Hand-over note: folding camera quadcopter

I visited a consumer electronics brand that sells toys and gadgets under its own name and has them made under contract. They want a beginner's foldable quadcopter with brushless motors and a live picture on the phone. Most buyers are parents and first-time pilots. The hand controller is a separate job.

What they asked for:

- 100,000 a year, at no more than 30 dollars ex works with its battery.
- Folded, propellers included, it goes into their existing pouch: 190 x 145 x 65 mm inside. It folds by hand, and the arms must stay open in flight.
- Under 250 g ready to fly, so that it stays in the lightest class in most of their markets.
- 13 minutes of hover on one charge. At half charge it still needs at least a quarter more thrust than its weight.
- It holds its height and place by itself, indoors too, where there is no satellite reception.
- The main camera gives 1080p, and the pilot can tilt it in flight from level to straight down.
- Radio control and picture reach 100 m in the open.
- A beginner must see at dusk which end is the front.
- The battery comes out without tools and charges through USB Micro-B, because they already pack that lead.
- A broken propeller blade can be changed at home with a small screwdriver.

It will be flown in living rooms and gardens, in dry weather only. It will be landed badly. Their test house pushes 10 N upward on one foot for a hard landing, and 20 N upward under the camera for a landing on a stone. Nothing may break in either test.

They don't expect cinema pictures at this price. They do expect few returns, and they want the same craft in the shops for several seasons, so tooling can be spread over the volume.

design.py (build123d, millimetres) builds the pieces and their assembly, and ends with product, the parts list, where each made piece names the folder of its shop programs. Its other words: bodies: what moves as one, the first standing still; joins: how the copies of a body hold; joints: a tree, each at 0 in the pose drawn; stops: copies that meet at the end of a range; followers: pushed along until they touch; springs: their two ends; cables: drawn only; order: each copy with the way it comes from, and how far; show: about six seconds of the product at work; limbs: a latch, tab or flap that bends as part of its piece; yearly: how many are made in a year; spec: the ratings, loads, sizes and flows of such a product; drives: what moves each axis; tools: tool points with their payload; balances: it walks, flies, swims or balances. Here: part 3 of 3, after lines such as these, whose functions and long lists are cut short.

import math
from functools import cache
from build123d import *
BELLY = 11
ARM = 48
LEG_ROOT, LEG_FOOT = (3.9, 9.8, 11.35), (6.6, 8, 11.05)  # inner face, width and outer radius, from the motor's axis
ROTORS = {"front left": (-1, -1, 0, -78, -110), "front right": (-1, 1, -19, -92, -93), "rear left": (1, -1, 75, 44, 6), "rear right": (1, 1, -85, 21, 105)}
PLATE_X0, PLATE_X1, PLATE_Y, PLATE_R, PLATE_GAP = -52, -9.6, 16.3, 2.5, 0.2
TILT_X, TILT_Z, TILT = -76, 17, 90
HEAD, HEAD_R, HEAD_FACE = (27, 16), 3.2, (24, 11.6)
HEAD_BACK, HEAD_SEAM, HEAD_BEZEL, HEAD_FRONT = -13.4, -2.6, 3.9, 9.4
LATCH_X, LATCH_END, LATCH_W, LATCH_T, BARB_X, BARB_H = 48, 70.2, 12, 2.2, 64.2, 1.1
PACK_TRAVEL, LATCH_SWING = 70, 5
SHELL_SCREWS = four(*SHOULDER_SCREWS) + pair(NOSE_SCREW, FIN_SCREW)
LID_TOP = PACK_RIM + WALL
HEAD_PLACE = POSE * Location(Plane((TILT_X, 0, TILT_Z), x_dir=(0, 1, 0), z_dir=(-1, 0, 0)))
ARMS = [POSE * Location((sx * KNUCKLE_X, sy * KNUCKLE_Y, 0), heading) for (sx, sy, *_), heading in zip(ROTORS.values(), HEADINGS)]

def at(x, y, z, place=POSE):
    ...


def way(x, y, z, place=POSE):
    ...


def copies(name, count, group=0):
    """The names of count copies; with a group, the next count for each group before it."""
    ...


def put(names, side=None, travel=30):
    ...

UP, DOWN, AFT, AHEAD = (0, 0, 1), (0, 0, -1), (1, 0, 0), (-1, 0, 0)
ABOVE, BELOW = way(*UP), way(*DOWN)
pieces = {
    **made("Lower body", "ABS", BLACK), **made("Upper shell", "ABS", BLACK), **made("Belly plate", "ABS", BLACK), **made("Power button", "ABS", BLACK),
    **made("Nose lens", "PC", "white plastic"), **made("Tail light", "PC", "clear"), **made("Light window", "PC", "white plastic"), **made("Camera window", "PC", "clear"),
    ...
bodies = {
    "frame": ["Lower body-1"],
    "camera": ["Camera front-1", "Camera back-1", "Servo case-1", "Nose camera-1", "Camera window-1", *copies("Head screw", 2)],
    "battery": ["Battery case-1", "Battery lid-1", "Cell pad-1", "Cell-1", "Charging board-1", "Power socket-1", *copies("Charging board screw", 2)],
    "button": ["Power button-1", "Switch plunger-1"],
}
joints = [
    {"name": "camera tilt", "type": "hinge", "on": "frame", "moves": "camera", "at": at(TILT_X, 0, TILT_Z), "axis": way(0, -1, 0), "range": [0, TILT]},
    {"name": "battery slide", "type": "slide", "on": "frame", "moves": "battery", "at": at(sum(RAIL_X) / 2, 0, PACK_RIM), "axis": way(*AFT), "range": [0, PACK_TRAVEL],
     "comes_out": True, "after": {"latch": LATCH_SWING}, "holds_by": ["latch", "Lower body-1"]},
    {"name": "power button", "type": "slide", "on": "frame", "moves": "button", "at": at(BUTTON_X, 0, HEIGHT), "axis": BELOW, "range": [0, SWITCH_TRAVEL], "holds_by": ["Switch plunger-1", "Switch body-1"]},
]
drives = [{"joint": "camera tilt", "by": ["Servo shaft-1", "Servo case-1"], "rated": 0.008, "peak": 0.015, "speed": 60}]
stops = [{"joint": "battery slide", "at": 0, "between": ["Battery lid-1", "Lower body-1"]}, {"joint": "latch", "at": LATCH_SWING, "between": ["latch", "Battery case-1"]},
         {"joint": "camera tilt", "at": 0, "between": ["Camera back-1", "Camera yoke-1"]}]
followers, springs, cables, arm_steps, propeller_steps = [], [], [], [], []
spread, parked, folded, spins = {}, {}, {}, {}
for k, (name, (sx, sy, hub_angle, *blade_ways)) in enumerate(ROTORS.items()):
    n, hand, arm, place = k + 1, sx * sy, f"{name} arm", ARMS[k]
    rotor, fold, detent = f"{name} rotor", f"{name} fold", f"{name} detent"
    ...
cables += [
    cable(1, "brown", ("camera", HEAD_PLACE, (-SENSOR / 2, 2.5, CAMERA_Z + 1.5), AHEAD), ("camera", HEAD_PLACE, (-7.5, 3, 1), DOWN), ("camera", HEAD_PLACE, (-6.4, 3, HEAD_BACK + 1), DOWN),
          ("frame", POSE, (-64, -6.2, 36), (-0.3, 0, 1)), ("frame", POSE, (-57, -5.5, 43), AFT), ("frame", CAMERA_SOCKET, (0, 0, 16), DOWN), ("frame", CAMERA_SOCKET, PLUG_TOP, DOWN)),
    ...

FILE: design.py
order = [
    put("Lower body-1"),
    {"group": "belly", "steps": [
        put("Belly plate-1"),
        {"group": "video", "steps": [put("Video board-1"), put("Bottom camera-1", BELOW), put(["Signal socket-2", "Camera socket-1"], ABOVE)]},
        put("@video", ABOVE), put(copies("Video board screw", 3), ABOVE)]},
    # toes first, then its front is swung up and screwed
    {"put": ["@belly"], "turn": {"at": at(PLATE_X1, 0, BELLY), "axis": way(0, -1, 0), "angle": 20}, "path": [[-2, 0, 0.7], [0, 0, 30]]}, put(copies("Plate screw", 2), BELOW),
    {"group": "gimbal", "steps": [
        put("Camera yoke-1"),
        {"group": "head", "steps": [
            put("Camera back-1"), put(["Servo case-1", "Servo shaft-1"], way(*AHEAD)),
            {"group": "face", "steps": [put("Camera front-1"), put("Nose camera-1", way(*AFT)), put("Camera window-1", way(*AHEAD))]},
            put("@face", way(*AHEAD)), put(copies("Head screw", 2), way(*AFT))]},
        put("@head", ABOVE, 40), put("Cheek cap-1", way(0, 1, 0)), put("Cheek cap-2", way(0, -1, 0))]},
    put("@gimbal", BELOW), put(copies("Yoke screw", 2), ABOVE), put(["Signal plug-2", "Camera plug-1"], ABOVE),
    {"group": "flight", "steps": [
        put("Flight board-1"), put([*copies("Arm socket", 4), "Signal socket-1", "Servo socket-1", *copies("Light socket", 5)], ABOVE),
        put(["Switch body-1", "Switch plunger-1"], ABOVE), put("Power plug-1", BELOW), put("Barometer ring-1", ABOVE), put("Barometer foam-1", ABOVE)]},
    put("@flight", ABOVE), put(copies("Flight board screw", 4), ABOVE), put(["Signal plug-1", "Servo plug-1"], ABOVE),
    *arm_steps,
    *[{"put": [f"Arm plug-{k + 1}"], "path": [[8 * sx, 0, 0], [0, 0, -30]]} for k, (sx, *_) in enumerate(ROTORS.values())],
    put("Nose light board-1", ABOVE), put(copies("Light plug", 5), ABOVE), put("Nose lens-1", ABOVE), put("Tail light-1", ABOVE), put("Power button-1", ABOVE),
    put("Upper shell-1", ABOVE, 40), put(copies("Shell screw", len(SHELL_SCREWS)), BELOW),
    {"group": "pack", "steps": [
        put("Battery case-1"), put("Cell pad-1", ABOVE), put("Cell-1", ABOVE),
        {"group": "charger", "steps": [put("Charging board-1"), put("Power socket-1", ABOVE)]},
        put("@charger", ABOVE), put(copies("Charging board screw", 2), ABOVE), put("Battery lid-1", ABOVE)]},
    put("@pack", way(*AFT), 90),
    *propeller_steps,
]

product = {
    "name": "Folding brushless camera quadcopter",
    "yearly": 100000,
    "pieces": pieces,
    "bodies": bodies,
    "joins": [
        *[[cap, "Camera yoke-1", "glue"] for cap in copies("Cheek cap", 2)],
        ["Servo shaft-1", "Cheek cap-1", "press"],
        ["Nose camera-1", "Camera front-1", "glue"], ["Camera window-1", "Camera front-1", "glue"], ["Nose light board-1", "Lower body-1", "glue"], ["Tail light-1", "Flight board-1", "glue"],
        # self-adhesive foam and tape
        ["Cell pad-1", "Battery case-1", "glue"], ["Cell-1", "Cell pad-1", "glue"], ["Servo case-1", "Camera back-1", "glue"],
        ["Barometer ring-1", "Flight board-1", "glue"], ["Barometer foam-1", "Barometer ring-1", "glue"],
        *[[clamp, board, "glue"] for clamp, board in zip(copies("Wire clamp", 4), copies("Blue light board", 2) + copies("Red light board", 2))],
        ["Battery lid-1", "Battery case-1", "weld"],
        ["Battery lid-1", "Lower body-1", "snap"],
        ["Power socket-1", "Charging board-1", "solder"],
        *[[part, "Flight board-1", "solder"] for part in (*copies("Arm socket", 4), "Signal socket-1", "Servo socket-1", *copies("Light socket", 5), "Switch body-1", "Power plug-1")],
        *[[part, "Video board-1", "solder"] for part in ("Signal socket-2", "Camera socket-1", "Bottom camera-1")],
        *[[plug, plug.replace("plug", "socket"), "press"] for plug in (*copies("Arm plug", 4), *copies("Signal plug", 2), "Camera plug-1", "Servo plug-1", *copies("Light plug", 5))],
    ],
    "joints": joints,
    "stops": stops,
    "followers": followers,
    "springs": springs,
    "limbs": [{"name": "latch", "of": "Battery lid-1", "box": [[LATCH_X, -LATCH_W / 2 - 0.4, LID_TOP - LATCH_T - 0.3], [LATCH_END + 0.4, LATCH_W / 2 + 0.4, LID_TOP + 3.2]],
               "at": at(LATCH_X, 0, LID_TOP - LATCH_T / 2), "axis": way(0, 1, 0), "range": [0, LATCH_SWING]}],
    "drives": drives,
    "tools": [{"on": "Camera front-1", "at": at(0, 0, HEAD_FRONT, HEAD_PLACE), "payload_kg": 0}],
    "balances": True,
    "cables": cables,
    "order": order,
    "show": [
        {"light": True, "seconds": 0.3},
        {"move": {**spread, **{rotor: 180 for rotor in spins}}, "seconds": 0.7},
        {"move": {**{rotor: 1440 for rotor in spins}, "camera tilt": TILT}, "seconds": 1.6, "steady": True},
        {"move": {**{rotor: 2520 + spins[rotor] for rotor in spins}, "camera tilt": 0}, "seconds": 1.6, "steady": True},
        {"move": {hinge: parked[hinge] for hinge in spread}, "seconds": 0.7},
        {"move": folded, "seconds": 1.3},
    ],
    "spec": {"grams": 200, "volts": 3.7, "watts": 27, "run_hours": 0.196, "loads": [
        {"on": "Pod cap-4", "newtons": 10, "way": ABOVE, "at": at(ARM + LEG_FOOT[0] + 2, 0, 0, ARMS[3])},
        {"on": "Camera front-1", "newtons": 20, "way": ABOVE, "at": at(0, HEAD[1] / 2, 0, HEAD_PLACE)}]},
}
